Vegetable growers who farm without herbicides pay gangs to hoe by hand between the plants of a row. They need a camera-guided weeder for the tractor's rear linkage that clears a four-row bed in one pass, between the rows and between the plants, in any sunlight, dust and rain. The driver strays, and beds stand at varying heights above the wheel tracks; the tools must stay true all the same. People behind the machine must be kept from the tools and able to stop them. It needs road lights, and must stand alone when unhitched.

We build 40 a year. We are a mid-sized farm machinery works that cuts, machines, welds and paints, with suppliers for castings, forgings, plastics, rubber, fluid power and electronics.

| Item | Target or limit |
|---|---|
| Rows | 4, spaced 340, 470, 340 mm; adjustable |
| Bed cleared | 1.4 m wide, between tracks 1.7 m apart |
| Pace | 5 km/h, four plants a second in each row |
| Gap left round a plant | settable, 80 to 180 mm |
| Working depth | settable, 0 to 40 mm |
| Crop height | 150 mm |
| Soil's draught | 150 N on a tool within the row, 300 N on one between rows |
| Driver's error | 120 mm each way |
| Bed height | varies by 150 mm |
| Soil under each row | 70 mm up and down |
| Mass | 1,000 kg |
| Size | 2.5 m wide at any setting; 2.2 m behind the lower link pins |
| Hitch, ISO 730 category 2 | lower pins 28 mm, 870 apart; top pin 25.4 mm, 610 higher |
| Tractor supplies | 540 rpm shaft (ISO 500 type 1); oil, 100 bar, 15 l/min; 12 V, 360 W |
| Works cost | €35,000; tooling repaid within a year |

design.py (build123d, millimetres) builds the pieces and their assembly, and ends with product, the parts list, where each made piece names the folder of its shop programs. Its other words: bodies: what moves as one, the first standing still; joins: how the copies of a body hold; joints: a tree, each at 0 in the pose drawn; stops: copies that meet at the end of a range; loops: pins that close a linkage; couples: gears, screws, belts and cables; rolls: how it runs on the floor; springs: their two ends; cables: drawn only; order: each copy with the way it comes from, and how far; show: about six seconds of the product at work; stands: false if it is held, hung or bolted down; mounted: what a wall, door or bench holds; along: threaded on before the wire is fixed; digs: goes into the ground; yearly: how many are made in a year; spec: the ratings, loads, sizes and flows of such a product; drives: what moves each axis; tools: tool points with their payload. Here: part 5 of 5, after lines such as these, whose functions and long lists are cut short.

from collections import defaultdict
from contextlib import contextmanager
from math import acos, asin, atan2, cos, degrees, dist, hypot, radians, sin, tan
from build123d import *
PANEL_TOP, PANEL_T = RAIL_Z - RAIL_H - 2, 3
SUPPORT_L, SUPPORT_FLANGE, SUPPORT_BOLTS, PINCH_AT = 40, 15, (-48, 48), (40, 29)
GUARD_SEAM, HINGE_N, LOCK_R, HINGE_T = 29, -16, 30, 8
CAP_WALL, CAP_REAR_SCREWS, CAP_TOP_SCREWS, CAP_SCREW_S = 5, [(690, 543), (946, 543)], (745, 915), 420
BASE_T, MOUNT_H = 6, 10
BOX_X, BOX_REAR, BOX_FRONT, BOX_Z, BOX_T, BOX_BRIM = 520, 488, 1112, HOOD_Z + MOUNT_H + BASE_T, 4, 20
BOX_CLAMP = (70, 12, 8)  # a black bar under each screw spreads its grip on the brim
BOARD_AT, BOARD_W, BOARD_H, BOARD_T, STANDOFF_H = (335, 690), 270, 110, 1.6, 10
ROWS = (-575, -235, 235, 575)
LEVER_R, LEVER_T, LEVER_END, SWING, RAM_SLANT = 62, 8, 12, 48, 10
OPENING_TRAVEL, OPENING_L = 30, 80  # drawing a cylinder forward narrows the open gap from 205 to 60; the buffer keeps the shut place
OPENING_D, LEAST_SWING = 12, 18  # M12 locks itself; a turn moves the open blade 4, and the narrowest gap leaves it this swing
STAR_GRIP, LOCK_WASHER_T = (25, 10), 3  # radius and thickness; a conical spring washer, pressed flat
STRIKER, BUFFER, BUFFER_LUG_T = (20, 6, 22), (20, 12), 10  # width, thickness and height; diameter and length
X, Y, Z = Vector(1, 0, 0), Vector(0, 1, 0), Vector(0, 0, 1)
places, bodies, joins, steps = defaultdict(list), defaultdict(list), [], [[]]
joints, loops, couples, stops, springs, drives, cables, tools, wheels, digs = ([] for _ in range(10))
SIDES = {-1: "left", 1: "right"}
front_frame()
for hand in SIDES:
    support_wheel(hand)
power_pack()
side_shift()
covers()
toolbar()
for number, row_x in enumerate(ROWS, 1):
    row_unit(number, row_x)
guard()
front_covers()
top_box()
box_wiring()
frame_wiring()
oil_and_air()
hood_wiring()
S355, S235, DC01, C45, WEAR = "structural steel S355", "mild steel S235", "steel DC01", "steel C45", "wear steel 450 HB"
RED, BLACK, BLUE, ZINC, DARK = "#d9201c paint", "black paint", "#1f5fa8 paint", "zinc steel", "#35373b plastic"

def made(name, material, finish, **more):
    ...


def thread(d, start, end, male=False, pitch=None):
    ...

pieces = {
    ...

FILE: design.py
    "Lift barrel": {"bought": "hydraulic cylinder 50/25x170, 200 bar, with position transducer", "grams": 3600, "finish": "black paint", "material": "steel"},
    "Lift rod": {"bought": "hydraulic cylinder 50/25x170, 200 bar, with position transducer", "grams": 1700, "finish": "chrome", "material": "steel"},
    "Compressor": {"bought": "PTO screw compressor 1600 l/min 8 bar with gearbox, clutch 12 V 24 W, thermal switch 110 C, temperature transmitter, separator and relief valve", "grams": 66000, "finish": "dark grey paint", "material": "steel"},
    "Bolt M10x30": {"bought": "ISO4017 M10x30"},
    "Lock nut M10": {"bought": "ISO7040 M10"},
    "Receiver": {"bought": "air receiver 8 l 11 bar with automatic drain", "grams": 5500, "finish": "#1f5fa8 paint", "material": "steel"},
    "Screw M5x10": {"bought": "ISO7380 M5x10"},
    "Valve block": {"bought": "hydraulic valve block, three 4/3 proportional sections with check valves, 12 V 18 W coils", "grams": 11000, "finish": "blackened steel", "material": "steel"},
    "Air service unit": {"bought": "filter regulator G1/2 with self-draining water trap, pressure sensor and soft-start dump valve 12 V 4 W", "grams": 1300, "finish": "grey plastic", "material": "aluminium"},
    "Loom clip": {"bought": "rubber-lined P-clip 35 for M5", "grams": 30, "finish": "zinc steel", "material": "steel"},
    "Weld nut M12": {"bought": "DIN 929 weld nut M12", "grams": 14, "finish": "steel", "material": "steel", "threads": [thread(12, (0, 0, 0), (0, 0, 10))]},
    "Guide bush": {"bought": "flanged self-aligning linear plain bearing 50, with two wipers and a grease nipple", "grams": 1300, "finish": "aluminium", "material": "aluminium"},
    "Shaft support": {"bought": "flanged shaft support 50, slit", "grams": 950, "finish": "zinc steel", "material": "steel", "threads": [thread(8, (-1, *PINCH_AT), (-15, *PINCH_AT))]},
    "Screw M8x30": {"bought": "ISO4762 M8x30"},
    "Bolt M12x25": {"bought": "ISO4017 M12x25"},
    "Camera": {"bought": "colour camera IP67, PoE 4 W", "grams": 520, "finish": "black paint", "material": "aluminium"},
    "LED bar": {"bought": "LED bar lamp 12 V 24 W IP67", "grams": 750, "finish": "aluminium", "material": "aluminium"},
    "Height sensor": {"bought": "ultrasonic sensor 12 V 0.5 W, 0.2 to 1.3 m", "grams": 140, "finish": "black plastic", "material": "PA6"},
    "Junction box": {"bought": "terminal box with glands, IP67", "grams": 520, "finish": "black plastic", "material": "PA6"},
    "Nut M5": {"bought": "ISO4032 M5"},
    "Air rail": {"bought": "air manifold G1/2, six outlets", "grams": 380, "finish": "aluminium", "material": "aluminium"},
    "Hose grommet": {"bought": "rubber grommet 22 for a 30 hole", "grams": 6, "finish": "black rubber", "material": "rubber EPDM"},
    "Lead grommet": {"bought": "rubber grommet 12 for a 20 hole", "grams": 3, "finish": "black rubber", "material": "rubber EPDM"},
    "Shift barrel": {"bought": "hydraulic cylinder 40/25x300, 200 bar, with position transducer", "grams": 3600, "finish": "black paint", "material": "steel"},
    "Shift rod": {"bought": "hydraulic cylinder 40/25x300, 200 bar, with position transducer", "grams": 2000, "finish": "chrome", "material": "steel"},
    "Vent valve": {"bought": "bulkhead ball valve M22x1.5 with air outlet", "grams": 190, "finish": "chrome", "material": "brass", "threads": [thread(22, (0, 0, 0), (0, 0, -24), True, 1.5)]},
    "Panel nut M22": {"bought": "DIN 46320 lock nut M22x1.5", "grams": 10, "finish": "zinc steel", "material": "steel", "threads": [thread(22, (0, 0, 0), (0, 0, 5), False, 1.5)]},
    "Washer M16": {"bought": "ISO7089 M16"},
    "Bolt M16x35": {"bought": "ISO4017 M16x35"},
    "Bolt M16x110": {"bought": "ISO4017 M16x110"},
    "Stand pin": {"bought": "ball lock pin 12x45", "grams": 75, "finish": "stainless steel", "material": "stainless steel"},
    "Pivot bush": {"bought": "PTFE-lined steel flanged plain bush 16x18x17, maintenance free", "grams": 8, "finish": "steel", "material": "steel"},
    "Down spring": {"bought": "extension spring with hooks, wire 6.3, outer 46, 12 coils, free length 134, 21 N/mm", "grams": 430, "finish": "zinc steel", "material": "spring steel"},
    "Lock nut M12": {"bought": "ISO7040 M12"},
    "Weld nut M10": {"bought": "DIN 929 weld nut M10", "grams": 10, "finish": "zinc steel", "material": "steel", "threads": [thread(10, (0, 0, 0), (0, 0, 8))]},
    "Screw M8x10": {"bought": "ISO4762 M8x10"},
    "Blade valve": {"bought": "5/3 solenoid air valve G1/4, centre exhausted, two coils 12 V 4 W, 10 ms", "grams": 380, "finish": "black plastic", "material": "aluminium"},
    "Screw M4x40": {"bought": "ISO4762 M4x40"},
    "Gauge wheel": {"bought": "gauge wheel 260x50 with sealed ball bearings", "grams": 1700, "finish": "black rubber"},
    "Gauge sleeve": {"bought": "gauge wheel 260x50 with sealed ball bearings", "grams": 90, "finish": "zinc steel", "material": "steel"},
    "Bolt M12x80": {"bought": "ISO4017 M12x80"},
    "Spring pin 5x26": {"bought": "ISO 8752 spring pin 5x26", "grams": 2.5, "finish": "blackened steel", "material": "spring steel"},
    "E-clip 12": {"bought": "DIN6799 12"},
    "Wave washer": {"bought": "DIN137 M16"},
    "Opening screw": {"bought": "DIN 976 threaded rod M12x80 in weldable steel", "grams": 58, "finish": "zinc steel", "material": "steel", "threads": [thread(OPENING_D, (0, 0, 0), (0, 0, OPENING_L), True)]},
    "Lock washer": {"bought": "DIN 6796 conical spring washer 12", "grams": 12, "finish": "zinc steel", "material": "spring steel"},
    "Blade buffer": {"bought": "polyurethane stop buffer 20x12 with an M6 stud, 5 J", "grams": 10, "finish": "black rubber", "material": "TPU", "threads": [thread(6, (0, 0, 0), (0, 0, -BUFFER_LUG_T), True)]},
    "Thrust washer": {"bought": "sintered bronze thrust washer 16x26x2", "grams": 5, "finish": "bronze", "material": "sintered bronze"},
    "Wide washer M8": {"bought": "ISO 7093 wide washer M8", "grams": 6, "finish": "zinc steel", "material": "steel"},
    **made("Anchor eye", S355, ZINC),
    **made("Star grip", S355, "blackened steel", threads=[thread(OPENING_D, (0, 0, 0), (0, 0, STAR_GRIP[1]))]),
    "Bearing outer": {"bought": "BEARING 6004"},
    "Bearing inner": {"bought": "BEARING 6004"},
    "Spring pin 6x30": {"bought": "ISO 8752 spring pin 6x30", "grams": 4, "finish": "blackened steel", "material": "spring steel"},
    "Bolt M8x20": {"bought": "ISO4017 M8x20"},
    "Bolt M8x30": {"bought": "ISO4017 M8x30"},
    "Air barrel": {"bought": "pneumatic cylinder ISO 15552 32x50, cushioned, with rear clevis and rod eye", "grams": 560, "finish": "aluminium", "material": "aluminium"},
    "Air rod": {"bought": "pneumatic cylinder ISO 15552 32x50, cushioned, with rear clevis and rod eye", "grams": 230, "finish": "chrome", "material": "steel"},
    "E-clip 8": {"bought": "DIN6799 8"},
    "Bolt M10x20": {"bought": "ISO4017 M10x20"},
    "Shoulder screw 5": {"bought": "shoulder screw M5, shoulder 7x5, thread 10", "grams": 4, "finish": "zinc steel", "material": "steel", "threads": [thread(5, (0, 0, -CAP_WALL), (0, 0, -CAP_WALL - 10), True)]},
    "Lock nut M5": {"bought": "ISO7040 M5"},
    "Road lamp": {"bought": "round LED tail, stop and indicator lamp 62 with a clear lens, 12 V 2 W", "grams": 70, "finish": "white plastic", "material": "PC", "threads": [thread(10, (0, 0, 0), (0, 0, -12), True)]},
    "Thin nut M10": {"bought": "ISO4035 M10"},
    "Plunger body": {"bought": "indexing plunger M12 with rest position, pin 8, stroke 8", "grams": 20, "finish": "zinc steel", "material": "steel", "threads": [thread(12, (0, 0, 0), (0, 0, -HINGE_T), True)]},
    "Plunger pin": {"bought": "indexing plunger M12 with rest position, pin 8, stroke 8", "grams": 22, "finish": "black plastic", "material": "steel"},
    "Stop button": {"bought": "emergency stop switch 22 mm, IP67, two break contacts, 12 V 6 A", "grams": 70, "finish": "red plastic", "material": "PA6", "threads": [thread(22, (0, 0, 0), (0, 0, -24), True, 1.5)]},
    "Power socket": {"bought": "two-pole battery connector 12 V 80 A, IP67", "grams": 120, "finish": "black plastic", "material": "PA6", "threads": [thread(22, (0, 0, 0), (0, 0, -24), True, 1.5)]},
    "Terminal socket": {"bought": "hybrid connector for the cab terminal: Ethernet with PoE, stop loop and reset, IP67", "grams": 40, "finish": "black plastic", "material": "PA6", "threads": [thread(22, (0, 0, 0), (0, 0, -24), True, 1.5)]},
    "Light socket": {"bought": "seven-pin lighting connector ISO 1724 12 V", "grams": 110, "finish": "black plastic", "material": "PA6", "threads": [thread(22, (0, 0, 0), (0, 0, -24), True, 1.5)]},
    "Oil coupler": {"bought": "bulkhead oil coupler ISO 7241-A, half inch", "grams": 160, "finish": "zinc steel", "material": "steel", "threads": [thread(22, (0, 0, 0), (0, 0, -24), True, 1.5)]},
    "Shoulder screw 3": {"bought": "DIN 923 shoulder screw M5, shoulder 7x3, thread 7", "grams": 4, "finish": "zinc steel", "material": "steel", "threads": [thread(5, (0, 0, -PANEL_T), (0, 0, -PANEL_T - 7), True)]},
    "Lower cotter": {"bought": "DIN 11024 spring clip 4 for a 28 pin", "grams": 19, "finish": "zinc steel", "material": "spring steel", "flexible": True},
    "Top cotter": {"bought": "DIN 11024 spring clip 4 for a 25 pin", "grams": 19, "finish": "zinc steel", "material": "spring steel", "flexible": True},
    "Rubber mount": {"bought": "rubber-metal mount 25x10, two M6 studs", "grams": 22, "finish": "black rubber", "material": "steel", "threads": [thread(6, (0, 0, 0), (0, 0, -16), True), thread(6, (0, 0, MOUNT_H), (0, 0, MOUNT_H + 16), True)]},
    "Lock nut M6": {"bought": "ISO7040 M6"},
    "Edge guard": {"bought": "rubber edge protector for a 6 plate, 680 long", "grams": 35, "finish": "black rubber", "material": "rubber EPDM"},
    "Cooler": {"bought": "oil and air cooler 6.5 kW with outlet grille, dust screen and guarded fans 12 V 36 W", "grams": 9500, "finish": "aluminium", "material": "aluminium"},
    "Job computer": {"bought": "fanless vision computer 24 V 60 W, IP67, with PoE and RS-232 ports", "grams": 3400, "finish": "aluminium", "material": "aluminium"},
    "Modem": {"bought": "mobile router 24 V 5 W, IP67", "grams": 290, "finish": "dark grey plastic", "material": "aluminium"},
    "Converter": {"bought": "potted DC converter 12 V to 24 V 120 W", "grams": 600, "finish": "aluminium", "material": "aluminium"},
    "Fuse block": {"bought": "blade fuse block with a sealed lid, eight ways, 12 V 60 A", "grams": 220, "finish": "black plastic", "material": "PA6"},
    "Stop relay": {"bought": "sealed two-channel safety relay with monitored reset, 12 V 20 A", "grams": 180, "finish": "yellow plastic", "material": "PA6"},
    "Main relay": {"bought": "sealed main switch relay 12 V 70 A, ignition input, 60 s off-delay", "grams": 150, "finish": "black plastic", "material": "PA6"},
    "Relay box": {"bought": "sealed box with two relays 12 V 20 A", "grams": 160, "finish": "black plastic", "material": "PA6"},
    "Insert M5": {"bought": "INSERT M5x8"},
    "Weld nut M8": {"bought": "DIN 928 square weld nut M8", "grams": 7, "finish": "steel", "material": "steel", "threads": [thread(8, (0, 0, 0), (0, 0, 6.5))]},
    "Wing screw": {"bought": "DIN 316 wing screw M8x16", "grams": 22, "finish": "zinc steel", "material": "steel", "threads": [thread(8, (0, 0, 0), (0, 0, -16), True)]},
    "Standoff": {"bought": "hexagon spacer M3x10, male and female", "grams": 2, "finish": "brass", "material": "brass", "threads": [thread(3, (0, 0, 0), (0, 0, -6), True), thread(3, (0, 0, STANDOFF_H), (0, 0, 3))]},
    "Screw M3x6": {"bought": "ISO4762 M3x6"},
    "Cable seal 8": {"bought": "IP67 sealing grommet M16 with cable grip, for a 8 cable", "grams": 2, "finish": "grey plastic", "material": "rubber EPDM"},
    "Cable seal 6": {"bought": "IP67 sealing grommet M16 with cable grip, for a 6 cable", "grams": 2, "finish": "grey plastic", "material": "rubber EPDM"},
    "Rivet": {"bought": "RIVET 4x5.5"},
    "Shoulder screw 12": {"bought": "DIN 923 shoulder screw M5, shoulder 7x12, thread 7", "grams": 6, "finish": "blackened steel", "material": "stainless steel", "threads": [thread(5, (0, 0, -BOX_T - BOX_CLAMP[2]), (0, 0, -BOX_T - BOX_CLAMP[2] - 7), True)]},
}


def hoeing(*opened):
    """The blades of these rows pass a plant; the others are shut."""
    return {f"blade {row} {hand}": SWING * (row in opened) for row in range(1, len(ROWS) + 1) for hand in SIDES.values()}


product = {
    "name": "Camera-guided intra-row weeder",
    "yearly": 40,
    "pieces": pieces,
    "bodies": bodies,
    "joins": joins,
    "joints": joints,
    "stops": stops,
    "loops": loops,
    "couples": couples,
    "springs": springs,
    "drives": drives,
    "tools": tools,
    "cables": cables,
    "order": steps[0],
    "rolls": {"along": Y, "wheels": wheels},
    "show": [
        {"move": {"roll": 200, "shift": 50, **hoeing(1, 3)}, "seconds": 0.7, "steady": True},
        {"move": {"roll": 400, "shift": 110, **hoeing(2, 4)}, "seconds": 0.7, "steady": True},
        {"move": {"roll": 600, "shift": 70, "left height": -10, **hoeing(1, 3)}, "seconds": 0.7, "steady": True},
        {"move": {"roll": 800, "shift": 0, "left height": 0, **hoeing(2, 4)}, "seconds": 0.7, "steady": True},
        {"move": {"roll": 1000, "shift": -70, "right height": -10, **hoeing(1, 3)}, "seconds": 0.7, "steady": True},
        {"move": {"roll": 1200, "shift": -110, "right height": 0, **hoeing(2, 4)}, "seconds": 0.7, "steady": True},
        {"move": {"roll": 1400, "shift": -50, **hoeing(1, 2, 3, 4)}, "seconds": 0.7, "steady": True},
        {"move": {"roll": 1600, "shift": 0, **hoeing()}, "seconds": 0.7, "steady": True},
    ],
    "stands": False,
    "mounted": ["Lower pin-1", "Lower pin-2", "Top pin-1"],
    "digs": digs,
    "spec": {
        "grams": 875000,
        "volts": 12,
        "watts": 360,
        "loads": [{"on": "Right sickle-1", "newtons": 150, "way": -Y}, {"on": "Share-1", "newtons": 300, "way": -Y}],  # draught in a seedbed
    },
}
